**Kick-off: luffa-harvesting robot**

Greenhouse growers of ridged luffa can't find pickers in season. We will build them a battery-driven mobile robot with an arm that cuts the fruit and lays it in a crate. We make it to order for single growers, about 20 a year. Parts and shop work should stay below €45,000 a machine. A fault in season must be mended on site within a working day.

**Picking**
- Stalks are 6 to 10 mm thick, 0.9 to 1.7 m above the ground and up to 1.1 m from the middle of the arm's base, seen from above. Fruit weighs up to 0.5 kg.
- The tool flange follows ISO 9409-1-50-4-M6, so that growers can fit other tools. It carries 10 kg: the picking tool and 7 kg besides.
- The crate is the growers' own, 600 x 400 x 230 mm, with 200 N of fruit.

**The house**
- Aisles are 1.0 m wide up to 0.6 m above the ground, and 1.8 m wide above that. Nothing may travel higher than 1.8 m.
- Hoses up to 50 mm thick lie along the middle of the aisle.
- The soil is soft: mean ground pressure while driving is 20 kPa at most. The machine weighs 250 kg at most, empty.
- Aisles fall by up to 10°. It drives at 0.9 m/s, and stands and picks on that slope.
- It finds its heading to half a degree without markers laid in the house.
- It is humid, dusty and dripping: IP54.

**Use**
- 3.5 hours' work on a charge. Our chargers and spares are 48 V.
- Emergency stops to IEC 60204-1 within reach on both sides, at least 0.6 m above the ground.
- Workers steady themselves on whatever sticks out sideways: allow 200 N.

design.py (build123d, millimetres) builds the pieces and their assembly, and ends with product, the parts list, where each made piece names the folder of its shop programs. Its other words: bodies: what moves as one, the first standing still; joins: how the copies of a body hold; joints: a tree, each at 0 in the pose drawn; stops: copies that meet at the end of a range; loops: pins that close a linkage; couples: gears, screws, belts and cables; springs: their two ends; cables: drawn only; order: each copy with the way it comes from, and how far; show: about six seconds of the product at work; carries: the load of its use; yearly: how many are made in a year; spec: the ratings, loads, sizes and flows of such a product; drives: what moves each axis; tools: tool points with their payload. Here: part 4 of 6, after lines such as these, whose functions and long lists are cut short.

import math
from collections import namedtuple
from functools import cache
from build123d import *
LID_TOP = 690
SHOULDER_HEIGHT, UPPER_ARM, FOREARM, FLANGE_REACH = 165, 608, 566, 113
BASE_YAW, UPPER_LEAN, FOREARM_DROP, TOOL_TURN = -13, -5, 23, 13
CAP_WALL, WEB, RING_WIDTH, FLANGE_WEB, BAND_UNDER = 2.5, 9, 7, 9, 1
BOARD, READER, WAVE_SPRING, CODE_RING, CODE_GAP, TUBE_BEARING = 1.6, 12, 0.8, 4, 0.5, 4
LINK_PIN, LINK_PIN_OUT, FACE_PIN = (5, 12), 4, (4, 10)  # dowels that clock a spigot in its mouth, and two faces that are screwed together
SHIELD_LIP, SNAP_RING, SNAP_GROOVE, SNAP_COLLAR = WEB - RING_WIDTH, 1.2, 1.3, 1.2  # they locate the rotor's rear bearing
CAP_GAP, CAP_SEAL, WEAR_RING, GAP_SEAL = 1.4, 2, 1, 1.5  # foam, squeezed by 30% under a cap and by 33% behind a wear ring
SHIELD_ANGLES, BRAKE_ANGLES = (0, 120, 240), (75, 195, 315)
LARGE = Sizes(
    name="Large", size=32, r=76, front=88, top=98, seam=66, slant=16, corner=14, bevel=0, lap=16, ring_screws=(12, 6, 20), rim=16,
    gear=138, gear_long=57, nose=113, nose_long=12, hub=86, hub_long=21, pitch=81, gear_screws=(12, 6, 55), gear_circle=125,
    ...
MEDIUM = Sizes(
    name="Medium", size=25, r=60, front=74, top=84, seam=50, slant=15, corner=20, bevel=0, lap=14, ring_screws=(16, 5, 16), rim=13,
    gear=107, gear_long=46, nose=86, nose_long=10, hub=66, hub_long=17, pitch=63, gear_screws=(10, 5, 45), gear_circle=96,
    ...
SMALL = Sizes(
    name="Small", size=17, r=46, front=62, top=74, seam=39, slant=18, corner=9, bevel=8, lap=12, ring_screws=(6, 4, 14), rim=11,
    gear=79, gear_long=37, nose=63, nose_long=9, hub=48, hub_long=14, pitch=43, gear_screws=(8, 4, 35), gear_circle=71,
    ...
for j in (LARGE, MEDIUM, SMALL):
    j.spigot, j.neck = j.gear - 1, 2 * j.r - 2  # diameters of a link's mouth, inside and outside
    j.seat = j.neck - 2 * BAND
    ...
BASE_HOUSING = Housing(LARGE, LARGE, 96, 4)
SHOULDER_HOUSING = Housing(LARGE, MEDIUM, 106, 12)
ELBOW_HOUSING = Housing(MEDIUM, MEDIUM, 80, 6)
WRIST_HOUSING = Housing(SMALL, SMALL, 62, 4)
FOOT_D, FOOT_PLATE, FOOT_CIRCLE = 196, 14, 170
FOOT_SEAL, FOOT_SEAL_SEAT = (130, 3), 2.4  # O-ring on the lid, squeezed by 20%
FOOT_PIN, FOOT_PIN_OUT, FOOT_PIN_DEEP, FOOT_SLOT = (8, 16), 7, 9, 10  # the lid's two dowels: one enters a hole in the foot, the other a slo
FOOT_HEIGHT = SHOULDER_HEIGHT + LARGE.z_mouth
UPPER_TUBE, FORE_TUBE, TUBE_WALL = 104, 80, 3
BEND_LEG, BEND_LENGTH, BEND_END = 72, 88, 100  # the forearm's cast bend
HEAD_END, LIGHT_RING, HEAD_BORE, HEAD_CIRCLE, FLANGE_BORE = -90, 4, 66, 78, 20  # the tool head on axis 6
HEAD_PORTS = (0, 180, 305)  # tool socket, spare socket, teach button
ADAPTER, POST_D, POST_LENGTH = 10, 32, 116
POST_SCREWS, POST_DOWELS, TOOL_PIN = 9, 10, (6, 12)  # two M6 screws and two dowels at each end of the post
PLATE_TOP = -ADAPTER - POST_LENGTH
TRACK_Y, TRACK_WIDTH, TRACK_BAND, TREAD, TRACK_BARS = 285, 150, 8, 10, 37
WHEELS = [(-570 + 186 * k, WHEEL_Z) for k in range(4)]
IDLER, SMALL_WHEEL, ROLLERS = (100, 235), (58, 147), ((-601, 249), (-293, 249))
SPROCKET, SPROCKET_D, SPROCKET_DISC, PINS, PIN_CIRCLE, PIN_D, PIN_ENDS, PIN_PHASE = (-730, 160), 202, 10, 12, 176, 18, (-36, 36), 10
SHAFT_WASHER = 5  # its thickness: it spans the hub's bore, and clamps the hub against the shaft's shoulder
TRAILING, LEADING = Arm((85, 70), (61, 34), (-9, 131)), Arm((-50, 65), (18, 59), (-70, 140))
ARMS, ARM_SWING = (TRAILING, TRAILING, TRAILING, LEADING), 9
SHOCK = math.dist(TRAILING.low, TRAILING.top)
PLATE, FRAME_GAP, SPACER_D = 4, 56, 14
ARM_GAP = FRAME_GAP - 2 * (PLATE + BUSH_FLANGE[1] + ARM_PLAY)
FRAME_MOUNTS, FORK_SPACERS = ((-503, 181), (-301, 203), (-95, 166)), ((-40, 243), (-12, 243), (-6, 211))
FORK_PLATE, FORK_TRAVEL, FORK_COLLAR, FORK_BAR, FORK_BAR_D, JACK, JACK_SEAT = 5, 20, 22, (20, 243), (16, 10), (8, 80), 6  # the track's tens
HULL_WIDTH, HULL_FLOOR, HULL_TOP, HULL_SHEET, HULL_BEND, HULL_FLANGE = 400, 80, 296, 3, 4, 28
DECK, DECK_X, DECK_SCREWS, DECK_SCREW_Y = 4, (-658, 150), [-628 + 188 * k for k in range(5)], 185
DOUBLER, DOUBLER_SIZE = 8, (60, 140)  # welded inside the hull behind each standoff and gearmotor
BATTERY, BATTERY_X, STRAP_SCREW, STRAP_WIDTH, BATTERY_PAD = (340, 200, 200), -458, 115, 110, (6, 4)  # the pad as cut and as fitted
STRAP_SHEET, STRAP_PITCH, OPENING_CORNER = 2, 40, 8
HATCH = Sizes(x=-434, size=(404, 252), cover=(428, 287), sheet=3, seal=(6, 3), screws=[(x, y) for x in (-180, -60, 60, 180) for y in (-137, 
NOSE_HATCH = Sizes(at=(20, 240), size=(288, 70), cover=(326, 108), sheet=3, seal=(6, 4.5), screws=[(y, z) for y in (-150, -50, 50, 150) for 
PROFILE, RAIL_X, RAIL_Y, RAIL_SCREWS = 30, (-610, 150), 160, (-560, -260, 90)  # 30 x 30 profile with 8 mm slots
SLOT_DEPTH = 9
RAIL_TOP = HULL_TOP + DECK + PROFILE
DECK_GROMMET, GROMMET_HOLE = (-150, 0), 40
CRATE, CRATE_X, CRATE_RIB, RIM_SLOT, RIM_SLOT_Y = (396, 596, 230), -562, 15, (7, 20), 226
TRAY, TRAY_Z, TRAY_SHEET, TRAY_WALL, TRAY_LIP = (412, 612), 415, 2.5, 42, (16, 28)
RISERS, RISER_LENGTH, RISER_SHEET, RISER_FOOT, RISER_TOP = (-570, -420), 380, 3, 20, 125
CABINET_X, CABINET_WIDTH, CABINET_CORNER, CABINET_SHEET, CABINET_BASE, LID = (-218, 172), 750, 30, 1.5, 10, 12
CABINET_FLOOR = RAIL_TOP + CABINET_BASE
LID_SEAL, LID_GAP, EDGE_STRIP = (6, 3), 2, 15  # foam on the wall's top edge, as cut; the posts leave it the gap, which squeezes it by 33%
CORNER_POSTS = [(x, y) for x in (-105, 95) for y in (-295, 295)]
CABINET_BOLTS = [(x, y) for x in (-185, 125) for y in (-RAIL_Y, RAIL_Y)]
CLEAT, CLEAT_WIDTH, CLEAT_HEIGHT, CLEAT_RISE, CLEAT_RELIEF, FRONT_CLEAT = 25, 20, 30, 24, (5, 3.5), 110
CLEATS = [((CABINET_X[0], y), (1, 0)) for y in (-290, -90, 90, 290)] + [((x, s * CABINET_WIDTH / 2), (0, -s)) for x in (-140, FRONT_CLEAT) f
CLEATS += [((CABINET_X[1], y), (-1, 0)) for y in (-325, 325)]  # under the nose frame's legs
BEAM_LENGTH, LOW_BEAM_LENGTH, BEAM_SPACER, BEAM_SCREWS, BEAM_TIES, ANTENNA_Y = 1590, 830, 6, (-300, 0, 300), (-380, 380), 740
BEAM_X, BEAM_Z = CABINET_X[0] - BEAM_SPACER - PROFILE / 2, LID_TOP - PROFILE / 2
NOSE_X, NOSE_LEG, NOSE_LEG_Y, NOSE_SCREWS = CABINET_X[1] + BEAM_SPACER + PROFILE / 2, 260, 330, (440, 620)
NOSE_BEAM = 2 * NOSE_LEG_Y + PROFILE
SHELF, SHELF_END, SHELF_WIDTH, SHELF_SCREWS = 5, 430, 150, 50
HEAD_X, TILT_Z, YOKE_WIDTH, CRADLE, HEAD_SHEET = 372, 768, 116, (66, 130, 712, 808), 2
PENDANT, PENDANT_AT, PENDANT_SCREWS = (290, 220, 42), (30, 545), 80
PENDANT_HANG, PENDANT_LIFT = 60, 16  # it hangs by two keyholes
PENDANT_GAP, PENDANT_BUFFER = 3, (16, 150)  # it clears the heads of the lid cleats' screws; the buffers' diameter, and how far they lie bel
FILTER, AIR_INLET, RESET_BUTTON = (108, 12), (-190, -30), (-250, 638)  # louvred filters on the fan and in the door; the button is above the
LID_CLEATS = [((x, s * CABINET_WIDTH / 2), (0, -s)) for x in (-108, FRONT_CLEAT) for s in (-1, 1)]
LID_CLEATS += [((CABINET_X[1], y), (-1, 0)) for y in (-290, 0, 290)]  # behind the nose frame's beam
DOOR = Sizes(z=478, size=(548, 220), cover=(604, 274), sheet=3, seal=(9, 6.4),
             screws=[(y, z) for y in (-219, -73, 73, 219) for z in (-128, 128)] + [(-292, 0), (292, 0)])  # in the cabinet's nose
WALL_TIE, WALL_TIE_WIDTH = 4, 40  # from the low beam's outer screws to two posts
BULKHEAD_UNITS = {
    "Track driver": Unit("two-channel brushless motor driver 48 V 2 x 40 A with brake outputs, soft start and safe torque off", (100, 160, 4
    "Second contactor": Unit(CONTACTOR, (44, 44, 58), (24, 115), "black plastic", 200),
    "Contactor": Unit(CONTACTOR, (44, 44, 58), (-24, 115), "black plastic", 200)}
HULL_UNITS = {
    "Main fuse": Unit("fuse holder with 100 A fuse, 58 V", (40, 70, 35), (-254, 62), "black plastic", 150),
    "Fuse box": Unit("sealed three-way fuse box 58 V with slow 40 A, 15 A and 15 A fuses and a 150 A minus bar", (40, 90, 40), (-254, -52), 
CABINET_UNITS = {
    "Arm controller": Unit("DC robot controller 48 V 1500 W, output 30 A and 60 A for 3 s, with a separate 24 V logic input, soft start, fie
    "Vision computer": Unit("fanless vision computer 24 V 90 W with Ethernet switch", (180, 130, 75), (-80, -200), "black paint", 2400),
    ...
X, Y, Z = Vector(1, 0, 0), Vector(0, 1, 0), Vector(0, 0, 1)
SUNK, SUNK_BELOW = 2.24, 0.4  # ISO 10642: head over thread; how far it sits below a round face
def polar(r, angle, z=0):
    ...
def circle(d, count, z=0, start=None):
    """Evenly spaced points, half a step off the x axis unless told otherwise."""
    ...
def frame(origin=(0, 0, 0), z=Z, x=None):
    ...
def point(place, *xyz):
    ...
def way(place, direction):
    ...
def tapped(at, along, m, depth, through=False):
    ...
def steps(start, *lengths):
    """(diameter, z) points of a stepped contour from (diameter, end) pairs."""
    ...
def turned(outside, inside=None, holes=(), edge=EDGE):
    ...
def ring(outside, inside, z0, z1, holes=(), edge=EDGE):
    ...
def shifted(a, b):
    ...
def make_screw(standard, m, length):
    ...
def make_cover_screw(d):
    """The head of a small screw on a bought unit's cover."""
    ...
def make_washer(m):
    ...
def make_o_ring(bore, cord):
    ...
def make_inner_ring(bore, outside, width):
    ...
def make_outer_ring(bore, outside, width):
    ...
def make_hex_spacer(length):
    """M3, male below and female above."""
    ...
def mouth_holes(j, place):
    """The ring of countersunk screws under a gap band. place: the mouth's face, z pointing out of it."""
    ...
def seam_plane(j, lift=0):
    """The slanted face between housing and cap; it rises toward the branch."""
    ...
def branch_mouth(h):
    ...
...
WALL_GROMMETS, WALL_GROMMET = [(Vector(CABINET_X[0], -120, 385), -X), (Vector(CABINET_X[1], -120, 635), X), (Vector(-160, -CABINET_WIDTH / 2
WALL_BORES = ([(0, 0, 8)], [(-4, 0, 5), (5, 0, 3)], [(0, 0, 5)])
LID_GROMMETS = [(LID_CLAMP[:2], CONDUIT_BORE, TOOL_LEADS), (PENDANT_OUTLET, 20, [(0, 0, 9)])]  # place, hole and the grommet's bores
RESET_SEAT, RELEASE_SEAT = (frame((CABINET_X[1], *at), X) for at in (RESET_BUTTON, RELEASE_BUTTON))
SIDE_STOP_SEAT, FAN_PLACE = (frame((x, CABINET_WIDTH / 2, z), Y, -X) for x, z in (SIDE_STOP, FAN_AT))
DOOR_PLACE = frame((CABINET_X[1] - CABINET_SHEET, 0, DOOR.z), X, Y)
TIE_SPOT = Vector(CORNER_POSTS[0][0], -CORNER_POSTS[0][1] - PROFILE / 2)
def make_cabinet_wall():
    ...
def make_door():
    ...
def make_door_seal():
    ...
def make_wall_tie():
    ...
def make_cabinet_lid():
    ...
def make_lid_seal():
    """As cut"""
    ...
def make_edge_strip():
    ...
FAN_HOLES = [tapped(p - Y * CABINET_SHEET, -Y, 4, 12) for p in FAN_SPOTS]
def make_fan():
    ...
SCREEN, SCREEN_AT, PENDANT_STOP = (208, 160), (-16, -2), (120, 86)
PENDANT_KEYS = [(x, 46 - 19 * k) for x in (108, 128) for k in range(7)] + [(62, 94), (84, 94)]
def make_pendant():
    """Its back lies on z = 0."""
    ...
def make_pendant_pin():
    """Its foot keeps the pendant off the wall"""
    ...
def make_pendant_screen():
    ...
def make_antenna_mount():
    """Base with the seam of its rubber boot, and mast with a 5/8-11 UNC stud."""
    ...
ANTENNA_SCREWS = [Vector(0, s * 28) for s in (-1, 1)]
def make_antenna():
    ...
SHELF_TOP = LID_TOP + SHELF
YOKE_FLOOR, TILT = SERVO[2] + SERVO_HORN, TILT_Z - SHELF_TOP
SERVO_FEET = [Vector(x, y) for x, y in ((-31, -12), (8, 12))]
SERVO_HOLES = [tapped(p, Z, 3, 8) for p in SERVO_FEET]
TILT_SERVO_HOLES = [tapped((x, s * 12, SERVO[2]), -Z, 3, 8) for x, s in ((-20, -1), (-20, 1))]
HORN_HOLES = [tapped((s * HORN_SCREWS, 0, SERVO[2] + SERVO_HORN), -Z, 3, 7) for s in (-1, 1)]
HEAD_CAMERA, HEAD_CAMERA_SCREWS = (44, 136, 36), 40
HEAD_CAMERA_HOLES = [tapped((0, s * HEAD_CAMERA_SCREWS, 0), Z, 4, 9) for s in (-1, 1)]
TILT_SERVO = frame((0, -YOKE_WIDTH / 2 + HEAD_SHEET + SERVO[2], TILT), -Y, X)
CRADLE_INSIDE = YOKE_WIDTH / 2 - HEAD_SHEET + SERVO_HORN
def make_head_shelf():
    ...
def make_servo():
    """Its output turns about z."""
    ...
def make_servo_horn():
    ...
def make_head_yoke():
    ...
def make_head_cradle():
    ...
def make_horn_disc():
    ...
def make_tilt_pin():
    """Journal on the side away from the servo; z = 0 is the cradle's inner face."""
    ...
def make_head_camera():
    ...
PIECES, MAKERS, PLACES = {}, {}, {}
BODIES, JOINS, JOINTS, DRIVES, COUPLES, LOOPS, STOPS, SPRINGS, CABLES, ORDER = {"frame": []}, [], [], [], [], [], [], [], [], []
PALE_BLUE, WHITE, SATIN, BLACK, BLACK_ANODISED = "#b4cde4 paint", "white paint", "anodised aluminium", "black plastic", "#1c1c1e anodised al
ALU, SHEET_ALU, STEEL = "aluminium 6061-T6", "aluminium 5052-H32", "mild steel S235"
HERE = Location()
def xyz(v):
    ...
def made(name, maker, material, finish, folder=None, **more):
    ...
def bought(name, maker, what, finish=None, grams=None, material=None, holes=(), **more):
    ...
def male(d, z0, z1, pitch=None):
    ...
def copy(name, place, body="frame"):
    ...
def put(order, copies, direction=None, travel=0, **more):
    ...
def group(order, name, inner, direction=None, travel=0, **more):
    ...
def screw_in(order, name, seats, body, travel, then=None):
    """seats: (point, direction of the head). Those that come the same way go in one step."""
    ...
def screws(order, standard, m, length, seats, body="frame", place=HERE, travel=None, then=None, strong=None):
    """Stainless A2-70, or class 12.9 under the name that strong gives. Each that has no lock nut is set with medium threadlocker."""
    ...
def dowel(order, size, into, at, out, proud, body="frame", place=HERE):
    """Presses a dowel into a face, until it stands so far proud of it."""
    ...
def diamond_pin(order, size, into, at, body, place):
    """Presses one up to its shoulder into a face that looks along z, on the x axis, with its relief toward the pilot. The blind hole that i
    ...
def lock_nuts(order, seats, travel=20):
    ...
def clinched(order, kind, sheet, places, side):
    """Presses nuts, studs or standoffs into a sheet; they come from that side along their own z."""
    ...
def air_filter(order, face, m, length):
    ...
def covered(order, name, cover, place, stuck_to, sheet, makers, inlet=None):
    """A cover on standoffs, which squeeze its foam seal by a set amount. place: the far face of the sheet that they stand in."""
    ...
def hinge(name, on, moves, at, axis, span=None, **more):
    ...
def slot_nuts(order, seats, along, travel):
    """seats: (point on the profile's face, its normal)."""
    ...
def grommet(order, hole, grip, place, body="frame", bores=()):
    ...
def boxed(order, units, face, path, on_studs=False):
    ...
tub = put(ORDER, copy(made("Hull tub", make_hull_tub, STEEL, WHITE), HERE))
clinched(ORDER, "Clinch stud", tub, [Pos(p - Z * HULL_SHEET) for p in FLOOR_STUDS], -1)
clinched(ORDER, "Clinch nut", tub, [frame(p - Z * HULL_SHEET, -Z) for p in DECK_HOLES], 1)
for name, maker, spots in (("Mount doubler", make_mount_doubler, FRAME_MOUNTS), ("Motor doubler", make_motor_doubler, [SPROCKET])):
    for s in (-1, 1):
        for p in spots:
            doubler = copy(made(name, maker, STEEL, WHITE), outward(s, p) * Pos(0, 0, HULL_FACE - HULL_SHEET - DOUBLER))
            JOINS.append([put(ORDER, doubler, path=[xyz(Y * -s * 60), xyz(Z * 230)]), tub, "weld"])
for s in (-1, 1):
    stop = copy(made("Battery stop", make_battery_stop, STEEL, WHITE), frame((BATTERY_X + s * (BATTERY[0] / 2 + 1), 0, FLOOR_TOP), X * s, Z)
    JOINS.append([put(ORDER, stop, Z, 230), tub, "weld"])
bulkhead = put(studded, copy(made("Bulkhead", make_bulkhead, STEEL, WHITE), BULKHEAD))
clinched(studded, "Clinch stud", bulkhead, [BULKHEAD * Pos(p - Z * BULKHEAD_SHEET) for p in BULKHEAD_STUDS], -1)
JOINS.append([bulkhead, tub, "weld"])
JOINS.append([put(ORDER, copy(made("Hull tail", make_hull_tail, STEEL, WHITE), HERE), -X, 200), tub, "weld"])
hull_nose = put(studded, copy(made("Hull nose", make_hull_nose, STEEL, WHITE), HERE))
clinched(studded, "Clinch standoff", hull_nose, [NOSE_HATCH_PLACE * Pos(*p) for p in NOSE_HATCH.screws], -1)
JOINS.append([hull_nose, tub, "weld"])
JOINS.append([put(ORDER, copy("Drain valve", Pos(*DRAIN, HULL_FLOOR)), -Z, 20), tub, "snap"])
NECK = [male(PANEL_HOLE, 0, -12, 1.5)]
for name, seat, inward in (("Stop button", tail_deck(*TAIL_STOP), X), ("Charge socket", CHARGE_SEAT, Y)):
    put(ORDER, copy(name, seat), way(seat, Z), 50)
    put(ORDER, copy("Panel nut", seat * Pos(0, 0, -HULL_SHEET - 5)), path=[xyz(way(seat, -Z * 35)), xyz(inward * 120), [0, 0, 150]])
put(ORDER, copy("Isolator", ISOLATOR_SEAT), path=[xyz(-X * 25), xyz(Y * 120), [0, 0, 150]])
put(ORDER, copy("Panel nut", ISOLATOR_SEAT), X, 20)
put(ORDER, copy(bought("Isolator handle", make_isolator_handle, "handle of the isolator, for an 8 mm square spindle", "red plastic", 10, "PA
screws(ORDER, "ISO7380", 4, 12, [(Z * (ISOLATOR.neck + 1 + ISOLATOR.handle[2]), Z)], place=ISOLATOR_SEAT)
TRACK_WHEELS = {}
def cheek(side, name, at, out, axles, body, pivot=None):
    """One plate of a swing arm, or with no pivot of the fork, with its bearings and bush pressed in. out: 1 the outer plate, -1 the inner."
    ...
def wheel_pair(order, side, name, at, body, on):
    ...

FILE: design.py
def running_gear(side, label):
    out, flat = Y * side, side_frame(side)
    at = lambda p, offset=0: Vector(p[0], side * (TRACK_Y + offset), p[1])
    sleeve = lambda p, body: copy("Axle sleeve", outward(side, p) * Pos(0, 0, -SLEEVE / 2), body)
    track_name = f"Track-{len(PLACES.get('Track', [])) + 1}"

    # gearmotor and sprocket
    hub_place, drive = outward(side, SPROCKET), f"{label} track"
    wheel, keyed = [], hub_place * Rot(0, 0, 0 if side < 0 else -2 * PIN_PHASE)
    motor = put(ORDER, [copy("Gearmotor", hub_place), copy("Gearmotor shaft", keyed, drive)], out, 200)
    screws(ORDER, "ISO4762", 6, 20, [(p + Z * (HULL_FACE + 10), Z) for p in MOTOR_SCREWS], place=hub_place)
    disc = put(wheel, copy("Sprocket", keyed, drive))
    put(wheel, copy("Sprocket hub", keyed, drive), out, 30)
    hinge(drive, "frame", drive, hub_place.position, Y)
    DRIVES.append({"joint": drive, "by": motor, "rated": 55, "peak": 140, "speed": 600, "brake": True})

    # the side frame is stacked on its inner plate
    stack, wheels = [], []
    put(stack, copy("Side plate", flat * Pos(0, 0, side * (FRAME_GAP + PLATE) / 2 - PLATE / 2)))
    spots = spacer_spots()
    put(stack, [copy("Frame spacer", outward(side, p)) for p in spots], out, 20)
    screws(stack, "ISO4762", 8, 16, [(at(p, -FRAME_GAP / 2 - PLATE), -out) for p in spots], strong="Pivot screw")
    put(stack, [copy("Track roller", outward(side, p)) for p in ROLLERS], out, 60)
    for k, (axle, arm) in enumerate(zip(WHEELS, ARMS), 1):
        swing, spin, tube, piston = (f"{label} {part} {k}" for part in ("arm", "wheel", "shock", "shock rod"))
        name, low, top, order = "Trailing arm" if arm is TRAILING else "Leading arm", shifted(axle, arm.low), shifted(axle, arm.top), []
        pivot = shifted(axle, arm.pivot)
        group(order, f"{swing} inner", cheek(side, name, axle, -1, [(axle, spin)], swing, pivot))
        put(order, copy("Arm spacer", outward(side, low), swing), out, 20)
        screws(order, "ISO4762", 8, 16, [(at(low, -ARM_GAP / 2 - PLATE), -out)], swing, strong="Pivot screw")
        strut = frame(at(low), at(top) - at(low), (at(top) - at(low)).cross(Y))
        shock = put(order, [copy("Shock body", strut, tube), copy("Shock rod", strut, piston), copy("Shock spring", strut, tube)], out, 60)
        put(order, sleeve(axle, spin), out, 20)
        group(order, f"{swing} outer", cheek(side, name, axle, 1, [(axle, spin)], swing, pivot), out, 20)
        screws(order, "ISO4762", 8, 16, [(at(low, ARM_GAP / 2 + PLATE), out)], swing, strong="Pivot screw")
        group(stack, swing, order, out, 70)
        wheels.append(("Road wheel", axle, spin, swing))
        hinge(swing, "frame", swing, at(pivot), Y if arm is TRAILING else -Y, (0, arm_swing(arm)))
        hinge(tube, "frame", tube, at(top), Y)
        JOINTS.append({"name": piston, "type": "slide", "on": tube, "moves": piston, "at": xyz(at(low)), "axis": xyz(way(strut, Z)), "range": [0, round(shock_stroke(), 3)]})
        LOOPS.append({"between": [piston, swing], "at": xyz(at(low)), "axis": xyz(Y)})
        STOPS.extend({"joint": swing, "at": angle, "between": shock[:2]} for angle in (0, arm_swing(arm)))
        SPRINGS.append({"copy": shock[2], "from": [tube, xyz(point(strut, 0, 0, SHOCK - SHOCK_SEAT))], "to": [piston, xyz(point(strut, 0, 0, SHOCK_SEAT))]})
    idlers = [(IDLER, f"{label} idler"), (SMALL_WHEEL, f"{label} small wheel")]
    inner_fork, outer_fork = ("Idler fork", "Far idler fork")[::side]
    group(stack, f"{label} fork inner", cheek(side, inner_fork, (0, 0), -1, idlers, "frame"), out, 70)
    put(stack, [copy(name, outward(side, p)) for name, p in zip(("Fork spacer", "Jack nut", "Fork spacer", "Fork bar"), (*FORK_SPACERS, FORK_BAR))], out, 20)
    screws(stack, "ISO4017", *JACK, [(at(FORK_BAR) - X * (JACK_SEAT + JACK[1]), -X)])
    screws(stack, "ISO4017", 8, 16, [(at(p, -FRAME_GAP / 2 - PLATE), -out) for p in FORK_SPACERS])  # a flat spanner reaches them beside the hull
    put(stack, [sleeve(p, body) for p, body in idlers], out, 20)
    group(stack, f"{label} fork outer", cheek(side, outer_fork, (0, 0), 1, idlers, "frame"), out, 20)
    put(stack, [copy("Mount sleeve", outward(side, p) * Pos(0, 0, -FRAME_GAP / 2)) for p in FRAME_MOUNTS], out, 70)
    put(stack, copy("Side plate", flat * Pos(0, 0, -side * (FRAME_GAP + PLATE) / 2 - PLATE / 2)), out, 20)
    screws(stack, "ISO4762", 8, 16, [(at(p, FRAME_GAP / 2 + PLATE), out) for p in spots if p not in ROLLERS], strong="Pivot screw")
    screws(stack, "ISO4762", 8, 16, [(at(p, FRAME_GAP / 2 + PLATE), out) for p in ROLLERS + FORK_SPACERS])
    wheels += [("Road wheel", *idlers[0], "frame"), ("Small wheel", *idlers[1], "frame")]
    for name, axle, spin, on in wheels:
        TRACK_WHEELS[spin] = wheel_pair(stack, side, name, axle, spin, on)
        COUPLES.append({"follows": spin, "drive": drive, "between": [disc, TRACK_WHEELS[spin]], "belt": track_name})  # pins drive the lugs, and a road wheel turns 2.1 times to the sprocket's once

    # The endless track is laid round the wheels and the still loose sprocket on the bench, with the fork slid back. All then go onto shaft and standoffs together
    group(stack, f"{label} sprocket", wheel, out, 70)
    put(stack, copy("Track", flat), in_place="wound")
    put(ORDER, [copy("Hull standoff", outward(side, p) * Pos(0, 0, HULL_FACE)) for p in FRAME_MOUNTS], out, 20)
    screws(ORDER, "ISO4762", 10, 25, [(at(p, HULL_FACE - HULL_SHEET - DOUBLER), -out) for p in FRAME_MOUNTS], travel=60, then=Z * 200)
    group(ORDER, f"{label} side frame", stack, out, 100)
    screws(ORDER, "ISO4762", 10, 80, [(at(p, FRAME_GAP / 2 + PLATE), out) for p in FRAME_MOUNTS])
    put(ORDER, copy("Shaft washer", hub_place, drive), out, 20)
    screws(ORDER, "ISO7380", 8, 16, [(Z * (WASHER_SEAT + SHAFT_WASHER), Z)], drive, hub_place)
    put(ORDER, copy("Hub cover", keyed, drive), out, 60)
    screws(ORDER, "ISO4762", 8, 35, [(p + Z * (HUB_TOP + 3), Z) for p in HUB_SCREWS], drive, keyed)


def arm_swing(arm):
    """The angle at which an arm's shock absorber is closed."""
    pivot, top = Vector(*arm.pivot), Vector(*arm.top)
    crank, reach, closed = Vector(*arm.low) - pivot, top - pivot, SHOCK - shock_stroke()
    shut = math.acos((crank.length ** 2 + reach.length ** 2 - closed ** 2) / (2 * crank.length * reach.length))
    return round(crank.get_angle(reach) - math.degrees(shut), 2)


running_gear(-1, "right")
running_gear(1, "left")
boxed(ORDER, HULL_UNITS, Pos(0, 0, FLOOR_TOP), [Z * 400], on_studs=True)
boxed(ORDER, BULKHEAD_UNITS, BULKHEAD, [X * 20, Z * 200], on_studs=True)
covered(ORDER, "Nose hatch", NOSE_HATCH, NOSE_HATCH_PLACE, hull_nose, HULL_SHEET, (make_nose_hatch, make_nose_hatch_seal))

# ---------------------------------------------------------------- deck, rails, tray
PROFILE_ALU = "aluminium 6063-T6"
bought("End cap", make_end_cap, "end cap for 30x30 profile", BLACK, 3, "PA6")


def end_caps(order, bar, ends):
    for at, out in ends:
        JOINS.append([put(order, copy("End cap", frame(at, out)), out, 20), bar, "press"])


deck = []
deck_plate = put(deck, copy(made("Deck", make_deck, SHEET_ALU, WHITE), HERE))
clinched(deck, "Clinch standoff", deck_plate, [HATCH_PLACE * Pos(*p) for p in HATCH.screws], -1)
grommet(deck, GROMMET_HOLE, DECK, Pos(*DECK_GROMMET, HULL_TOP))
made("Rail", make_rail, PROFILE_ALU, SATIN)
for s in (-1, 1):
    start, order = Vector(RAIL_X[0], s * RAIL_Y, RAIL_TOP - PROFILE / 2), []
    rail = put(order, copy("Rail", frame(start, X, Y)))
    tops = [x - RISER_FOOT for x in RISERS] + [x for x, y in CABINET_BOLTS if y == s * RAIL_Y]
    slot_nuts(order, [(Vector(x, s * RAIL_Y, RAIL_TOP), Z) for x in tops] + [(Vector(x, s * RAIL_Y, RAIL_TOP - PROFILE), -Z) for x in RAIL_SCREWS], X, 800)
    end_caps(order, rail, [(start, -X)])
    group(deck, f"rail {s + 2}", order, Z, 20)
screws(deck, "ISO7380", 6, 12, [(Vector(x, s * RAIL_Y, HULL_TOP), -Z) for x in RAIL_SCREWS for s in (-1, 1)])
group(ORDER, "deck", deck, Z, 40)  # bedded on a bead of sealant, which is left out
screws(ORDER, "ISO7380", 5, 10, [(p + Z * DECK, Z) for p in DECK_HOLES])
bought("Cable boot", make_cable_boot, "closed-cell foam tube 46 x 13, cut 42 long", "black foam", 12, "foam")
JOINS.append([put(ORDER, copy("Cable boot", Pos(*DECK_GROMMET, HULL_TOP + DECK)), Z, 20), deck_plate, "glue"])

# the battery goes in through the hatch
put(ORDER, copy(bought("Battery", make_battery, "LiFePO4 battery 48 V 40 Ah 100 A with management, protection and thermistor", "dark grey paint", 20000), Pos(BATTERY_X, 0, FLOOR_TOP)), Z, 260)
padded, pad_top = [], FLOOR_TOP + BATTERY[2] + BATTERY_PAD[1]
strap = put(padded, copy(made("Battery strap", make_battery_strap, STEEL, "zinc steel"), Pos(BATTERY_X, 0, FLOOR_TOP)))
JOINS.append([put(padded, copy("Battery strap", Pos(BATTERY_X, 0, FLOOR_TOP) * Rot(0, 0, 180)), -Y, 20), strap, "weld"])
JOINS.append([put(padded, copy(made("Battery pad", make_battery_pad, "foam", "black foam"), Pos(BATTERY_X, 0, pad_top - BATTERY_PAD[0])), -Z, 20), strap, "glue"])  # self-adhesive
group(ORDER, "battery strap", padded, Z, 260)
lock_nuts(ORDER, [(p + Z * STRAP_SHEET, Z) for p in STRAP_SCREWS], 260)
covered(ORDER, "Hatch", HATCH, HATCH_PLACE, deck_plate, DECK, (make_hatch, make_hatch_seal))
for k, x in enumerate(RISERS, 1):
    order = []
    riser = put(order, copy(made("Tray riser", make_tray_riser, STEEL, WHITE), Pos(x, 0, RAIL_TOP)))
    clinched(order, "Clinch nut", riser, [frame((x + RISER_FOOT, s * RISER_TOP, TRAY_Z - RISER_SHEET), -Z) for s in (-1, 1)], 1)
    group(ORDER, f"riser {k}", order, Z, 20)
screws(ORDER, "ISO7380", 6, 10, [(Vector(x - RISER_FOOT, s * RAIL_Y, RAIL_TOP + RISER_SHEET), Z) for x in RISERS for s in (-1, 1)])

# ---------------------------------------------------------------- cabinet
cabinet = []
put(cabinet, copy(made("Cabinet base", make_cabinet_base, SHEET_ALU, WHITE), HERE))
posts = [Vector(*p) + Z * CABINET_FLOOR for p in CORNER_POSTS + FOOT_BOLTS]  # four of them carry the arm's foot
put(cabinet, [copy(made("Cabinet post", make_cabinet_post, PROFILE_ALU, SATIN), Pos(p)) for p in posts], Z, 20)
screws(cabinet, "ISO7380", 8, 30, [(p - Z * CABINET_BASE, -Z) for p in posts])
TIES = [Pos(0, 0, BEAM_Z - PROFILE) * Rot(angle, 0, 0) for angle in (0, 180)]
slot_nuts(cabinet, [(point(place, TIE_SPOT), way(place, -Y)) for place in TIES], Z, 60)
put(cabinet, [copy(made("Cleat", make_cleat, ALU, "aluminium"), cleat_place(*c)) for c in CLEATS], Z, 20)
screws(cabinet, "ISO7380", 5, 20, [(point(cleat_place(*c), CLEAT / 2, 0, -CABINET_BASE), -Z) for c in CLEATS])
grommet(cabinet, GROMMET_HOLE, CABINET_BASE, Pos(*DECK_GROMMET, RAIL_TOP))
group(ORDER, "cabinet frame", cabinet, Z, 40)
put(ORDER, [copy(bought("Washer", lambda: make_washer(6), "ISO7089 M6"), Pos(*p, CABINET_FLOOR)) for p in CABINET_BOLTS], Z, 20)
screws(ORDER, "ISO4762", 6, 20, [(Vector(*p, CABINET_FLOOR + 1.6), Z) for p in CABINET_BOLTS])
boxed(ORDER, CABINET_UNITS, Pos(0, 0, CABINET_FLOOR), [Z * 400])

shell = []
wall = put(shell, copy(made("Cabinet wall", make_cabinet_wall, "steel DC01", WHITE), HERE))
clinched(shell, "Clinch standoff", wall, [DOOR_PLACE * Pos(*p) for p in DOOR.screws], -1)
for (p, n), bores in zip(WALL_GROMMETS, WALL_BORES):
    JOINS.append([grommet(shell, WALL_GROMMET, CABINET_SHEET, frame(p, -n), bores=bores), wall, "press"])
put(shell, copy(bought("Cabinet fan", make_fan, "axial fan 92 mm 24 V 3 W", BLACK, 110, holes=FAN_HOLES), HERE), -Y, 30)
air_filter(shell, FAN_PLACE, 4, 20)
bought("Reset button", lambda: make_panel_switch(22), "push button 22 mm, one make contact 24 V 3 A, IP65", "blue plastic", 40, threads=NECK)
bought("Release button", lambda: make_panel_switch(22), "hold-to-run push button 22 mm, one make contact 24 V 3 A, IP65", "yellow plastic", 40, threads=NECK)
for name, seat in (("Reset button", RESET_SEAT), ("Release button", RELEASE_SEAT), ("Stop button", SIDE_STOP_SEAT)):
    put(shell, copy(name, seat), way(seat, Z), 50)
    put(shell, copy("Panel nut", seat * Pos(0, 0, -CABINET_SHEET - 5)), way(seat, -Z), 40)
made("Beam spacer", make_beam_spacer, SHEET_ALU, "aluminium")
put(shell, [copy("Beam spacer", frame(p, n)) for p, n in BEAM_SPOTS], -X, 20)
put(shell, [copy("Beam spacer", frame(p, n)) for p, n in NOSE_SPOTS], X, 20)

beams, upper = [], []
low_beam = put(beams, copy(made("Low beam", make_low_beam, PROFILE_ALU, SATIN), frame((BEAM_X, -LOW_BEAM_LENGTH / 2, BEAM_Z - PROFILE), Y, X)))
slot_nuts(beams, [(p - X * BEAM_SPACER, X) for p, _ in BEAM_SPOTS] + [(Vector(BEAM_X, y, BEAM_Z - PROFILE / 2), Z) for y in BEAM_TIES], Y, 850)
end_caps(beams, low_beam, [(Vector(BEAM_X, s * LOW_BEAM_LENGTH / 2, BEAM_Z - PROFILE), Y * s) for s in (-1, 1)])
made("Antenna beam", make_antenna_beam, PROFILE_ALU, SATIN)
beam = put(upper, copy("Antenna beam", frame((BEAM_X, -BEAM_LENGTH / 2, BEAM_Z), Y, -X)))
ANTENNAS = [Pos(BEAM_X, s * ANTENNA_Y, LID_TOP) for s in (-1, 1)]
bought("Antenna mount", make_antenna_mount, "survey antenna mount, base 84 mm with 5/8-11 mast", "chrome", 330, "aluminium", threads=[male(15.9, 108, 120, 2.31)])
bought("Antenna", make_antenna, "multi-band GNSS antenna 150 mm, 5/8-11 socket, TNC", "white plastic", 400, threads=[{**male(15.9, 108, 122, 2.31), "male": False}])
for s, place in zip((-1, 1), ANTENNAS):
    slot_nuts(upper, [(point(place, p), Z) for p in ANTENNA_SCREWS], Y * s, 120)
    put(upper, copy("Antenna mount", place), Z, 20)
    screws(upper, "ISO4762", 6, 16, [(p + Z * 8, Z) for p in ANTENNA_SCREWS], place=place)
    put(upper, copy("Antenna", place), Z, 30)
end_caps(upper, beam, [(Vector(BEAM_X, s * BEAM_LENGTH / 2, BEAM_Z), Y * s) for s in (-1, 1)])
group(beams, "antenna beam", upper, Z, 20)
put(beams, [copy("Washer", Pos(BEAM_X, y, LID_TOP - SLOT_DEPTH)) for y in BEAM_TIES], Z, 20)
screws(beams, "ISO4762", 6, 30, [(Vector(BEAM_X, y, LID_TOP - SLOT_DEPTH + 1.6), Z) for y in BEAM_TIES], travel=50)
group(shell, "beams", beams, -X, 40)
put(shell, [copy(made("Wall tie", make_wall_tie, STEEL, "zinc steel"), place) for place in TIES], X, 20)
screws(shell, "ISO7380", 6, 20, [(p + X * (CABINET_SHEET + WALL_TIE), X) for p, _ in BEAM_SPOTS if p.Y])
screws(shell, "ISO7380", 6, 16, [(p + X * CABINET_SHEET, X) for p, _ in BEAM_SPOTS if not p.Y])

nose = []
made("Nose leg", make_nose_leg, PROFILE_ALU, WHITE)
made("Nose beam", make_nose_beam, PROFILE_ALU, WHITE)
put(nose, copy("Nose beam", frame((NOSE_X, -NOSE_BEAM / 2, BEAM_Z), Y, -X)))
slot_nuts(nose, [(Vector(NOSE_X, s * SHELF_SCREWS, LID_TOP), Z) for s in (-1, 1)], Y, 450)
put(nose, [copy("Nose leg", Pos(NOSE_X, s * NOSE_LEG_Y, LID_TOP - PROFILE - NOSE_LEG)) for s in (-1, 1)], -Z, 20)
screws(nose, "ISO7380", 8, 40, [(Vector(NOSE_X, s * NOSE_LEG_Y, LID_TOP - SLOT_DEPTH), Z) for s in (-1, 1)])
slot_nuts(nose, [(p + X * BEAM_SPACER, -X) for p, _ in NOSE_SPOTS], -Z, 260)
group(shell, "nose frame", nose, X, 40)
screws(shell, "ISO7380", 6, 16, [(p - X * CABINET_SHEET, -X) for p, _ in NOSE_SPOTS])

PENDANT_UNIT = "teach pendant 24 V with 10 inch touch screen and two-channel emergency stop"
hung = frame((PENDANT_AT[0], -CABINET_WIDTH / 2 - PENDANT_GAP, PENDANT_AT[1]), -Y, X)
face = hung * Pos(0, 0, PENDANT[2])
pins = put(shell, [copy(made("Pendant pin", make_pendant_pin, "stainless steel 303", "stainless steel"), frame(p, -Y)) for p in PENDANT_SPOTS], -Y, 20)
screws(shell, "ISO7380", 5, 8, [(p + Y * CABINET_SHEET, Y) for p in PENDANT_SPOTS])
bought("Pendant buffer", lambda: ring(PENDANT_BUFFER[0], 0, 0, PENDANT_GAP, edge=0), f"self-adhesive rubber buffer {PENDANT_BUFFER[0]} x {PENDANT_GAP}", "black rubber", material="rubber EPDM")
buffers = put(shell, [copy("Pendant buffer", frame(p - Z * PENDANT_BUFFER[1], -Y)) for p in PENDANT_SPOTS], -Y, 20)
JOINS.extend([each, wall, "glue"] for each in buffers)
group(ORDER, "cabinet shell", shell, Z, 400)  # its foot and its seam are closed with sealant, which is left out
screws(ORDER, "ISO7380", 6, 12, [(point(place, TIE_SPOT - Y * WALL_TIE), way(place, -Y)) for place in TIES])
JOINS.extend(["Pendant-1", pin, "rests"] for pin in pins)

handheld = [copy(bought("Pendant", make_pendant, PENDANT_UNIT, "#232c55 plastic", 1400), hung),
            copy(bought("Pendant screen", make_pendant_screen, PENDANT_UNIT, "#4c6fae plastic", 180), face * Pos(*SCREEN_AT, -3)),
            copy(bought("Pendant stop collar", lambda: ring(40, 0, 0, 5, edge=1), PENDANT_UNIT, "yellow plastic", 8), face * Pos(*PENDANT_STOP)),
            copy(bought("Pendant stop", lambda: turned(steps(5, (18, 12), (30, 26)), edge=2), PENDANT_UNIT, "#e8401c plastic", 12), face * Pos(*PENDANT_STOP)),
            *[copy(bought("Pendant key", lambda: ring(13, 0, 0, 1.5), PENDANT_UNIT, "light grey plastic", 1), face * Pos(*p)) for p in PENDANT_KEYS]]
top = []
lid = put(top, copy(made("Cabinet lid", make_cabinet_lid, SHEET_ALU, WHITE), HERE))
JOINS.append([put(top, copy(made("Lid seal", make_lid_seal, "foam", "black foam"), HERE), -Z, 20), lid, "glue"])  # self-adhesive
put(top, [copy("Cleat", lid_cleat_place(*c)) for c in LID_CLEATS], -Z, 20)
screws(top, "ISO10642", 5, 20, [(p, Z) for p in LID_CLEAT_SCREWS])
group(ORDER, "cabinet lid", top, Z, 40)
screws(ORDER, "ISO7380", 4, 8, CLEAT_SCREWS)
put(ORDER, handheld, path=[xyz(Z * PENDANT_LIFT), xyz(-Y * 60)])  # it covers two of those screws
screws(ORDER, "ISO10642", 8, 30, [(Vector(*p, LID_TOP), Z) for p in CORNER_POSTS])
JOINS.append([put(ORDER, copy(bought("Edge strip", make_edge_strip, f"self-adhesive rubber edge strip {EDGE_STRIP} x 1.5", "black rubber", 60, "rubber EPDM"), HERE), in_place="wound"), lid, "glue"])
JOINS.extend([grommet(ORDER, hole, LID, Pos(*at, LID_TOP - LID), bores=bores), lid, "press"] for at, hole, bores in LID_GROMMETS)
covered(ORDER, "Door", DOOR, DOOR_PLACE, wall, CABINET_SHEET, (make_door, make_door_seal), AIR_INLET)
put(ORDER, copy(made("Tray", make_tray, "stainless steel 304", "stainless steel"), Pos(CRATE_X, 0, TRAY_Z)), Z, 100)
screws(ORDER, "ISO7380", 5, 10, [(p + Z * TRAY_SHEET, Z) for p in TRAY_HOLES], place=Pos(CRATE_X, 0, TRAY_Z))

# ---------------------------------------------------------------- camera head
SERVO_UNIT = "bus servo 12 V 4 N m with gearing and position sensor"
bought("Servo", make_servo, SERVO_UNIT, BLACK, 70, holes=SERVO_HOLES + TILT_SERVO_HOLES)
bought("Servo horn", make_servo_horn, SERVO_UNIT, "aluminium", 10, holes=HORN_HOLES)
head, PAN = [], Pos(HEAD_X, 0, SHELF_TOP)
put(head, copy(made("Head shelf", make_head_shelf, SHEET_ALU, WHITE), HERE))
pan_servo = put(head, [copy("Servo", PAN), copy("Servo horn", PAN, "head pan")], Z, 20)
screws(head, "ISO4762", 3, 10, [(p - Z * SHELF, -Z) for p in SERVO_FEET], place=PAN)
put(head, copy(made("Head yoke", make_head_yoke, SHEET_ALU, "black paint"), PAN, "head pan"), Z, 20)
screws(head, "ISO7380", 3, 8, [(h.at + Z * HEAD_SHEET, Z) for h in HORN_HOLES], "head pan", PAN)
tilt_servo = put(head, [copy("Servo", PAN * TILT_SERVO, "head pan"), copy("Servo horn", PAN * TILT_SERVO, "head tilt")], Y, 20)
screws(head, "ISO7380", 3, 8, [(h.at + Z * HEAD_SHEET, Z) for h in TILT_SERVO_HOLES], "head pan", PAN * TILT_SERVO)
put(head, copy(made("Tilt pin", make_tilt_pin, "brass C360", "brass"), PAN * frame((0, CRADLE_INSIDE, TILT), Y), "head tilt"), -Y, 20)
cradle, CAMERA_SEAT = [], PAN * Pos(0, 0, CRADLE[3] - SHELF_TOP)
put(cradle, copy(made("Head cradle", make_head_cradle, SHEET_ALU, "black paint"), PAN, "head tilt"))
CAMERA_UNIT = "stereo camera 5 V 2 W, USB 3"
bought("Camera cover screw", lambda: make_cover_screw(7), CAMERA_UNIT, "stainless steel", material="stainless steel 304")
put(cradle, [copy(bought("Head camera", make_head_camera, CAMERA_UNIT, "white paint", 160, holes=HEAD_CAMERA_HOLES), CAMERA_SEAT, "head tilt"),
             *[copy("Camera cover screw", CAMERA_SEAT * frame((-HEAD_CAMERA[0] / 2, y, 24), -X), "head tilt") for y in (-22, 22)]], Z, 20)
screws(cradle, "ISO7380", 4, 8, [(h.at - Z * HEAD_SHEET, -Z) for h in HEAD_CAMERA_HOLES], "head tilt", CAMERA_SEAT)
group(head, "cradle", cradle, Z, 100)
put(head, copy(made("Horn disc", make_horn_disc, SHEET_ALU, "black paint"), PAN * TILT_SERVO * Pos(0, 0, YOKE_FLOOR + HEAD_SHEET), "head tilt"), -Y, 20)
screws(head, "ISO7380", 3, 10, [(h.at + Z * 2 * HEAD_SHEET, Z) for h in HORN_HOLES], "head tilt", PAN * TILT_SERVO)
screws(head, "ISO7380", 4, 8, [(Vector(0, CRADLE_INSIDE + HEAD_SHEET, TILT), Y)], "head tilt", PAN)
group(ORDER, "camera head", head, Z, 40)
screws(ORDER, "ISO7380", 6, 12, [(Vector(NOSE_X, s * SHELF_SCREWS, SHELF_TOP), Z) for s in (-1, 1)])
hinge("head pan", "frame", "head pan", PAN.position, Z, (-90, 90))
hinge("head tilt", "head pan", "head tilt", (HEAD_X, 0, TILT_Z), Y, (-20, 20))
DRIVES.extend({"joint": name, "by": servo, "rated": 1.2, "peak": 4, "speed": 270} for name, servo in (("head pan", pan_servo), ("head tilt", tilt_servo)))

# ---------------------------------------------------------------- arm
SIDEWAYS, OUTWARD = (-Y).rotate(Axis.Z, BASE_YAW), (-X).rotate(Axis.Z, BASE_YAW)
UP_ARM = OUTWARD * math.sin(math.radians(UPPER_LEAN)) + Z * math.cos(math.radians(UPPER_LEAN))
ALONG_FOREARM = OUTWARD * math.cos(math.radians(FOREARM_DROP)) - Z * math.sin(math.radians(FOREARM_DROP))
WRIST_STEP = WRIST_HOUSING.length - SMALL.z_mouth
AXIS_1 = frame((0, 0, LID_TOP + SHOULDER_HEIGHT), Z, SIDEWAYS)
AXIS_2 = frame(AXIS_1.position + SIDEWAYS * (BASE_HOUSING.length - LARGE.z_mouth), SIDEWAYS, UP_ARM)
AXIS_3 = frame(AXIS_2.position + UP_ARM * UPPER_ARM, SIDEWAYS, -UP_ARM)
BEND = frame(AXIS_3.position - SIDEWAYS * (BEND_LEG - MEDIUM.z_mouth), SIDEWAYS, ALONG_FOREARM)
AXIS_4 = frame(BEND.position + ALONG_FOREARM * FOREARM, -SIDEWAYS, -ALONG_FOREARM)
AXIS_5 = frame(AXIS_4.position + SIDEWAYS * WRIST_STEP, -OUTWARD, -SIDEWAYS)
AXIS_6 = frame(AXIS_5.position + OUTWARD * WRIST_STEP, Z, -OUTWARD)
HEAD = AXIS_6 * Rot(0, 0, TOOL_TURN)
TOOL = HEAD * Pos(0, 0, -FLANGE_REACH)
TOOL_X = way(TOOL, X)

for j in (LARGE, MEDIUM, SMALL):
    g, of = j.grams, lambda maker, j=j: lambda: maker(j)
    gear = f"strain wave reducer size {j.size}, {j.ratio}:1, cup type with crossed-roller output bearing and hollow wave generator"
    motor = f"frameless brushless motor {j.stator[0]} mm 48 V {j.watts} W, {j.motor_nm} N m continuous"
    brake = f"spring-applied brake 24 V {j.brake_nm} N m, hollow"
    ball = f"ball bearing {j.bearing_name}-2RS C3 {j.shaft}x{j.bearing}x{RING_WIDTH}"  # its seals keep the gear's grease from motor and brake
    bought(f"{j.name} roller outer ring", of(make_roller_outer), gear, "steel", g.outer)
    bought(f"{j.name} roller inner ring", of(make_roller_inner), gear, "steel", g.inner, "steel", gear_output_holes(j))
    bought(f"{j.name} circular spline", of(make_circular_spline), gear, "blackened steel", g.spline)
    bought(f"{j.name} flexspline", of(make_flexspline), gear, "steel", g.flex)
    bought(f"{j.name} wave generator", of(make_wave_generator), gear, "steel", g.wave)
    bought(f"{j.name} stator", of(make_stator), motor, "copper", g.stator)
    bought(f"{j.name} rotor", of(make_rotor), motor, "steel", g.rotor)
    bought(f"{j.name} brake", of(make_brake), brake, "blackened steel", g.brake)
    bought(f"{j.name} brake disc", of(make_brake_disc), brake, "steel", g.disc)
    bought(f"{j.name} encoder reader", of(make_encoder_reader), f"dual magnetic encoder read head {j.brake[0]} mm 3.3 V, SPI, 17 and 19 bit, with bearing seat", BLACK, j.size)
    bought(f"{j.name} motor encoder ring", of(make_motor_encoder_ring), f"magnetic code ring on a steel hub, bore {j.shaft_end} with flat", "blackened steel", j.size, "steel")
    bought(f"{j.name} output encoder ring", of(make_output_encoder_ring), f"magnetic code ring on a long steel hub, bore {j.tube[0]} with flat", "blackened steel", j.size, "steel")
    thin = f"ball bearing {j.tube_bearing[2]}-2RS {j.tube_bearing[0]}x{j.tube_bearing[1]}x{TUBE_BEARING}"
    bought(f"{j.name} tube bearing inner", lambda j=j: make_inner_ring(*j.tube_bearing[:2], TUBE_BEARING), thin, "steel", material="steel")
    bought(f"{j.name} tube bearing outer", lambda j=j: make_outer_ring(*j.tube_bearing[:2], TUBE_BEARING), thin, "steel", material="steel")
    bought(f"{j.name} lip seal", of(make_lip_seal), f"rotary lip seal G {j.tube[0]}x{j.seal[0]}x{j.seal[1]}, NBR on a steel ring", "black rubber", 2, "rubber NBR")
    bought(f"{j.name} bearing inner", lambda j=j: make_inner_ring(j.shaft, j.bearing, RING_WIDTH), ball, "steel", None if j.shaft <= 25 else 11, "steel")
    bought(f"{j.name} bearing outer", lambda j=j: make_outer_ring(j.shaft, j.bearing, RING_WIDTH), ball, "steel", None if j.shaft <= 25 else 19, "steel")
    made(f"{j.name} output flange", of(make_output_flange), "aluminium 7075-T6", "aluminium")
    made(f"{j.name} cable tube", of(make_cable_tube), "stainless steel 304", "stainless steel")
    made(f"{j.name} rotor shaft", of(make_rotor_shaft), "steel C45", "steel")
    made(f"{j.name} end shield", of(make_end_shield), ALU, "aluminium")
    made(f"{j.name} drive board", of(make_drive_board), "FR4", "green")
    made(f"{j.name} cap", of(make_cap), "PA12", PALE_BLUE)
    made(f"{j.name} cap seal", of(make_cap_seal), "foam", "#8fa9c2 foam")
    made(f"{j.name} gap band", of(make_gap_band), "silicone", "#a9c4de rubber", flexible=True)
    made(f"{j.name} wear ring", lambda j=j: make_gap_ring(j, WEAR_RING), "PTFE", "white plastic")
    made(f"{j.name} gap seal", lambda j=j: make_gap_ring(j, GAP_SEAL), "foam", "black foam")
    bought(f"{j.name} wave spring", of(make_wave_spring), f"bearing preload wave spring for a {j.bearing} mm bore, free height 2, {j.bearing} N at {WAVE_SPRING}", "blackened steel", 1, "spring steel")
    bought(f"{j.name} snap ring", of(make_snap_ring), f"snap ring for a {j.shaft} mm shaft, {SNAP_RING} thick, groove {j.shaft_end}", "blackened steel", None, "spring steel", flexible=True)
    for length in j.spacers:
        bought(f"Hex spacer M3x{length}", lambda length=length: make_hex_spacer(length), f"hex spacer M3x{length} male-female", "brass", round(length / 6, 1), "brass",
               [tapped((0, 0, length), -Z, 3, min(7, length - 0.5))], threads=[male(3, 0, -5)])
made("Tool gap band", lambda: make_gap_band(SMALL), "silicone", "black rubber", "small_gap_band", flexible=True)
bought("Sealing screw", lambda: make_screw("ISO4762", 3, 8), "socket cap screw M3x8 with an O-ring in its head", "stainless steel", material="stainless steel 304", threads=[male(3, 0, -8)])
for name, h in (("Base housing", BASE_HOUSING), ("Shoulder housing", SHOULDER_HOUSING), ("Elbow housing", ELBOW_HOUSING), ("Wrist housing", WRIST_HOUSING)):
    made(name, lambda h=h: make_housing(h), "aluminium A356", PALE_BLUE)


def spigot_pin(order, j, spigot, mouth, body):
    dowel(order, LINK_PIN, spigot, (j.spigot / 2, 0, -j.lap / 2), X, LINK_PIN_OUT, body, mouth)


def joint(name, housing, j, place, holds, turns, next_x, span, housing_moves=False):
    """Builds one joint aside. holds: the housing's body; turns: the output's; next_x clocks the output to the next link."""
    order, rear, spin, size = [], way(place, Z), f"{name} rotor", j.name
    output = frame(place.position, rear, next_x)
    low_side = place * Rot(0, 0, 180)  # the shaft's flats face the low side of the rim
    part = lambda piece, body=holds, at=None: copy(f"{size} {piece}", at or (low_side if body == spin else place), body)
    case = put(order, copy(housing, place, holds))
    stator = put(order, part("stator"), rear, j.top + 30)
    spindle = []
    shaft = put(spindle, part("rotor shaft", spin))
    rotor = put(spindle, part("rotor", spin), rear, 80)
    bearing = lambda z: [part("bearing inner", spin, place * Pos(0, 0, z)), part("bearing outer", holds, place * Pos(0, 0, z))]
    sliding, shielded = put(spindle, bearing(j.z_front_bearing), -rear, 50), []
    shield = put(shielded, part("end shield"))
    locating = put(shielded, bearing(j.z_rear_bearing), rear, 20)
    group(spindle, f"{name} shield", shielded, rear, 50)
    put(spindle, part("snap ring", spin, low_side * Pos(0, 0, j.z_brake)), in_place="opened")
    put(order, part("wave spring", holds, place * Pos(0, 0, j.z_front_bearing - WAVE_SPRING)), rear, j.top + 30)
    group(order, f"{name} spindle", spindle, rear, j.top + 50)
    screws(order, "ISO4762", *j.shield_screw, [(polar(j.shield_circle / 2, a, j.z_brake), Z) for a in SHIELD_ANGLES], holds, place)

    gear = put(order, [part("roller outer ring"), part("circular spline"), part("roller inner ring", turns, output), part("flexspline", turns, output), part("wave generator", spin)], -rear, 70)
    count, m, length = j.gear_screws
    screws(order, "ISO4762", m, length, [(p, -Z) for p in circle(j.gear_circle, count, j.z_out + j.nose_long)], holds, place, strong="Gear screw")
    seal = put(order, part("lip seal", spin), -rear, j.gear_long)
    hollow = []
    flange = put(hollow, part("output flange", turns, output))
    tube = put(hollow, part("cable tube", turns, output * Pos(0, 0, j.z_tube)), rear, 40)
    diamond_pin(hollow, FACE_PIN, flange, flange_pin(j), turns, output)
    group(order, f"{name} output", hollow, -rear, cable_tube_length(j) + 20)
    count, m, length = j.out_screws
    screws(order, "ISO4762", m, length, [(p, -Z) for p in circle(j.out_circle, count, j.z_out - FLANGE_WEB)], turns, output, strong="Gear screw")
    put(order, part("gap seal", holds, place * Pos(0, 0, j.z_mouth + WEAR_RING)), -rear, 25)
    put(order, part("wear ring", holds, place * Pos(0, 0, j.z_mouth)), -rear, 25)
    spigot_pin(order, j, flange, output * Pos(0, 0, j.z_mouth), turns)

    put(order, [part("brake"), part("brake disc", spin)], rear, 70)
    codes = [put(order, code, rear, 60) for code in (part("motor encoder ring", spin), part("output encoder ring", turns, output))]
    encoder, seat = [], place * Pos(0, 0, j.z_tube_bearing)
    reader = put(encoder, part("encoder reader"))
    tail = put(encoder, [part("tube bearing outer", holds, seat), part("tube bearing inner", turns, seat)], -rear, 20)
    group(order, f"{name} encoder", encoder, rear, 60)
    screws(order, "ISO4762", 3, j.brake[1] + READER + 6, [(polar(j.brake_circle / 2, a, j.z_reader + READER), Z) for a in BRAKE_ANGLES], holds, place)
    posts = lambda z: [(point(place, polar(j.cap_circle / 2, a, z)), rear) for a in j.cap_angles]
    screw_in(order, f"Hex spacer M3x{j.spacers[0]}", posts(j.z_brake), holds, 60)
    board = put(order, part("drive board", holds, place * Pos(0, 0, j.z_board)), rear, 40)
    screw_in(order, f"Hex spacer M3x{j.spacers[1]}", posts(j.z_board + BOARD), holds, 30)

    JOINS.extend([a, b, "glue"] for a, b in ((stator, case), (rotor, shaft), (gear[4], shaft), (codes[0], shaft), (codes[1], tube)))  # epoxy and retaining compound
    JOINS.extend([inner, shaft, "press"] for inner, _ in (sliding, locating))
    JOINS.extend([a, b, "press"] for a, b in ((locating[1], shield), (tube, flange), (tail[0], reader), (seal, gear[4])))
    hinge(name, *((turns, holds) if housing_moves else (holds, turns)), place.position, rear, span)
    hinge(spin, holds, spin, place.position, rear)
    COUPLES.append({"follows": spin, "drive": name, "ratio": j.ratio if housing_moves else -j.ratio, "between": [gear[4], gear[3]], "unit": True})
    DRIVES.append({"joint": name, "by": [stator, rotor], "rated": j.rated, "peak": j.peak, "speed": j.speed, "brake": True})
    CAPS.append((j, place, holds, board))
    return order


def mate(order, j, mouth, body, band=None):
    """The ring of screws at a link's mouth, and the band over it."""
    _, m, length = j.ring_screws
    screws(order, "ISO10642", m, length, [(h.at + h.along * SUNK_BELOW, -h.along) for h in mouth_holes(j, mouth)], body)
    put(order, copy(band or f"{j.name} gap band", mouth, body), in_place="opened")  # an endless band, stretched on and rolled over the screws


CAPS, ELBOW_BENT = [], 90 - UPPER_LEAN + FOREARM_DROP
# The bare joints turn 360 degrees each way. The outer conduit allows half of that, and the controller's limits are set to it: the base's lie about the lid clamp.
# The conduit is gripped at its two ends only and slides through its three guides, so its 570 mm of slack go where they are needed. No joint takes more than
# 330 mm of it at the end of its range; the controller adds up what the joints take, and keeps the sum under 500 mm
turn, BASE_RANGE = lambda pose: (-180 - pose, 180 - pose), (-240, 120)
FOOT = Pos(0, 0, LID_TOP)
for p in FOOT_DOWELS:
    dowel(ORDER, FOOT_PIN, lid, p, Z, FOOT_PIN_OUT, place=FOOT)
put(ORDER, copy(bought("Foot seal", lambda: make_o_ring(*FOOT_SEAL), "ORING %dx%d" % FOOT_SEAL, "black rubber", material="rubber EPDM"), FOOT * Pos(0, 0, FOOT_SEAL_SEAT / 2)), Z, 20)
put(ORDER, copy(made("Foot", make_foot, ALU, PALE_BLUE), FOOT), Z, 20)
screws(ORDER, "ISO4762", 8, 45, [(p + Z * (FOOT_PLATE - 2), Z) for p in FOOT_BOLTS], place=FOOT)
put(ORDER, copy(made("Outlet cover", make_outlet_cover, "PA12", PALE_BLUE), FOOT * OUTLET), way(OUTLET, X), 20)  # bedded in sealant, which is left out
screws(ORDER, "ISO4762", 4, 25, [(p, X) for p in OUTLET_SCREWS], place=FOOT * OUTLET)

group(ORDER, "joint 1", joint("base", "Base housing", LARGE, AXIS_1, "shoulder", "frame", X, BASE_RANGE, True), Z, 40)
mate(ORDER, LARGE, FOOT * Pos(0, 0, FOOT_HEIGHT), "frame")
group(ORDER, "joint 2", joint("shoulder", "Shoulder housing", LARGE, AXIS_2, "upper arm", "shoulder", Z, turn(UPPER_LEAN), True), SIDEWAYS, 40)
mate(ORDER, LARGE, AXIS_1 * branch_mouth(BASE_HOUSING), "shoulder")

link, low_mouth, high_mouth = [], AXIS_2 * branch_mouth(SHOULDER_HOUSING), AXIS_3 * branch_mouth(ELBOW_HOUSING)
UPPER_LINE = AXIS_2 * frame(z=X, x=Z)
tube_place = UPPER_LINE * Pos(0, 0, UPPER_TUBE_START) * Rot(0, 0, 180)
upper_tube = put(link, copy(made("Upper tube", lambda: make_link_tube(UPPER_TUBE, UPPER_TUBE_LENGTH), ALU, "#bcc8d6 anodised aluminium"), tube_place, "upper arm"))
made("Upper collar", lambda: make_collar(MEDIUM, UPPER_TUBE, -1), ALU, PALE_BLUE)
for mouth, hole in zip((low_mouth, high_mouth), tube_pins(UPPER_TUBE, UPPER_TUBE_LENGTH)):
    collar = put(link, copy("Upper collar", mouth, "upper arm"), way(mouth, -Z), 40)
    JOINS.append([collar, upper_tube, "glue"])
    dowel(link, LINK_PIN, collar, hole.at, X, -0.2, "upper arm", tube_place)
    spigot_pin(link, MEDIUM, collar, mouth, "upper arm")
group(ORDER, "upper link", link, UP_ARM, 30)
mate(ORDER, MEDIUM, low_mouth, "upper arm")
group(ORDER, "joint 3", joint("elbow", "Elbow housing", MEDIUM, AXIS_3, "upper arm", "forearm", ALONG_FOREARM, (-165 - ELBOW_BENT, 165 - ELBOW_BENT)), UP_ARM, 30)
mate(ORDER, MEDIUM, high_mouth, "upper arm")

link, wrist_mouth = [], AXIS_4 * branch_mouth(WRIST_HOUSING)
FORE_LINE = frame(BEND.position, ALONG_FOREARM, ALONG_FOREARM.cross(SIDEWAYS))
bend = put(link, copy(made("Forearm bend", make_forearm_bend, "aluminium A356", PALE_BLUE), BEND, "forearm"))
tube_place = FORE_LINE * Pos(0, 0, FORE_TUBE_START) * Rot(0, 0, 90)
fore_tube = put(link, copy(made("Forearm tube", lambda: make_link_tube(FORE_TUBE, FORE_TUBE_LENGTH), ALU, "#bcc8d6 anodised aluminium"), tube_place, "forearm"), ALONG_FOREARM, 40)
collar = put(link, copy(made("Wrist collar", lambda: make_collar(SMALL, FORE_TUBE, 1), ALU, PALE_BLUE), wrist_mouth, "forearm"), ALONG_FOREARM, 40)
for end, hole, proud in zip((bend, collar), tube_pins(FORE_TUBE, FORE_TUBE_LENGTH), (LINK_PIN[1] - TUBE_WALL, -0.2)):
    JOINS.append([fore_tube, end, "glue"])
    dowel(link, LINK_PIN, end, hole.at, X, proud, "forearm", tube_place)
spigot_pin(link, SMALL, collar, wrist_mouth, "forearm")
group(ORDER, "forearm link", link, -SIDEWAYS, 30)
mate(ORDER, MEDIUM, BEND * BEND_MOUTH, "forearm")
group(ORDER, "joint 4", joint("wrist 1", "Wrist housing", SMALL, AXIS_4, "forearm", "wrist 1", -OUTWARD, turn(FOREARM_DROP)), ALONG_FOREARM, 30)
mate(ORDER, SMALL, wrist_mouth, "forearm")
group(ORDER, "joint 5", joint("wrist 2", "Wrist housing", SMALL, AXIS_5, "wrist 1", "wrist 2", Z, turn(0)), SIDEWAYS, 30)
mate(ORDER, SMALL, AXIS_5 * branch_mouth(WRIST_HOUSING), "wrist 1")
group(ORDER, "joint 6", joint("wrist 3", "Wrist housing", SMALL, AXIS_6, "wrist 2", "tool", TOOL_X, turn(TOOL_TURN)), OUTWARD, 30)
mate(ORDER, SMALL, AXIS_6 * branch_mouth(WRIST_HOUSING), "wrist 2")

head = []
tool_head = put(head, copy(made("Tool head", make_tool_head, ALU, BLACK_ANODISED), HEAD, "tool"))
dowel(head, FACE_PIN, tool_head, HEAD_PIN + Z * FLANGE_TOP, -Z, FACE_PIN[1] / 2, "tool", HEAD)
ports = (("Tool socket", 11, 26, "M8 tool socket, 4 pins, 48 V 2 A and CAN, with its terminating plug", BLACK), ("Spare socket", 10, 6, "M8 socket, 4 pins, with sealing cap", "nickel"), ("Teach button", 12, 3, "sealed push button M8, one make contact", "nickel"))
for angle, (name, d, length, what, finish) in zip(HEAD_PORTS, ports):
    bought(name, lambda d=d, length=length: make_port(d, length), what, finish, 8, threads=[male(8, 0, -PORT_NECK)])
    screw_in(head, name, [(point(HEAD, polar(SMALL.neck / 2, angle, PORT_Z)), way(HEAD, polar(1, angle)))], "tool", 15)
face_plate = []
flange = put(face_plate, copy(made("Tool flange", make_tool_flange, "aluminium 7075-T6", BLACK_ANODISED), HEAD, "tool"))
bought("Flange plug", make_flange_plug, f"ribbed blanking plug for a {FLANGE_BORE} mm bore", "black rubber", material="rubber EPDM")
JOINS.append([put(face_plate, copy("Flange plug", HEAD * Pos(0, 0, HEAD_END - 6), "tool"), Z, 20), flange, "press"])
group(head, "tool flange", face_plate, -Z, 20)
screws(head, "ISO4762", 4, 16, [(p + Z * (FLANGE_STEP + 4.5), -Z) for p in HEAD_SCREWS], "tool", HEAD)
put(head, copy(made("Light ring", make_light_ring, "silicone", "white rubber", flexible=True), HEAD * Pos(0, 0, FLANGE_TOP), "tool"), in_place="opened")  # stretched on like the gap bands
group(ORDER, "tool head", head, -Z, 30)
mate(ORDER, SMALL, HEAD * Pos(0, 0, SMALL.z_mouth), "tool", "Tool gap band")
for j, place, body, board in CAPS:  # once the harness is threaded and plugged
    name, leads = ("Tool lead grommet", [tool_lead()]) if place is AXIS_6 else (f"{j.name} harness grommet", shaft_leads(j))
    what = f"slit rubber grommet for {' and '.join(str(lead.d) for lead in leads)} mm cable, for a {board_bore(j)} mm hole in {BOARD} mm"
    bought(name, lambda j=j, leads=leads: make_board_grommet(j, leads), what, "black rubber", material="rubber EPDM")
    JOINS.append([put(ORDER, copy(name, place * Pos(0, 0, j.z_board), body), in_place="opened"), board, "press"])
    put(ORDER, copy(f"{j.name} cap seal", place * seam_plane(j).location, body), way(place, Z), 60)
    put(ORDER, copy(f"{j.name} cap", place, body), way(place, Z), 60)
    screw_in(ORDER, "Sealing screw", [(point(place, polar(j.cap_circle / 2, a, j.z_post + 3)), way(place, Z)) for a in j.cap_angles], body, 80)

# ---------------------------------------------------------------- tool
tool_part = lambda name, maker, material=ALU, finish=SATIN: copy(made(name, maker, material, finish), TOOL, "tool")
stem = []
adapter = put(stem, tool_part("Tool adapter", make_tool_adapter))
diamond_pin(stem, TOOL_PIN, adapter, ISO_PIN, "tool", TOOL)
pinned = []
post = put(pinned, tool_part("Tool post", make_tool_post))

for p in POST_PINS:
    for z, out in ((-ADAPTER, Z), (PLATE_TOP, -Z)):
        dowel(pinned, TOOL_PIN, post, p + Z * z, out, TOOL_PIN[1] / 2, "tool", TOOL)
group(stem, "tool post", pinned, -Z, 20)
screws(stem, "ISO4762", 6, 20, [(p - Z * 1.5, Z) for p in POST_HOLES], "tool", TOOL)
group(ORDER, "tool stem", stem, -Z, 20)
screws(ORDER, "ISO4762", 6, 12, [(p + Z * (6 - ADAPTER), -Z) for p in ISO_SCREWS], "tool", TOOL, 160)

hand = []
put(hand, tool_part("Tool plate", make_tool_plate))
GRIPPER_UNIT = "servo gripper with brushless motor 24 V 30 W, rack and pinion, 28 mm stroke, 100 N on each jaw, with controller and holding brake"
bought("Gripper jaw", make_gripper_jaw, GRIPPER_UNIT, "blackened steel", 30, "steel", JAW_THREADS)
made("Finger", lambda: make_finger(1), "PA12", BLACK)
made("Blade finger", lambda: make_finger(-1), "PA12", BLACK)
made("Blade", make_blade, "stainless steel 420", "stainless steel")
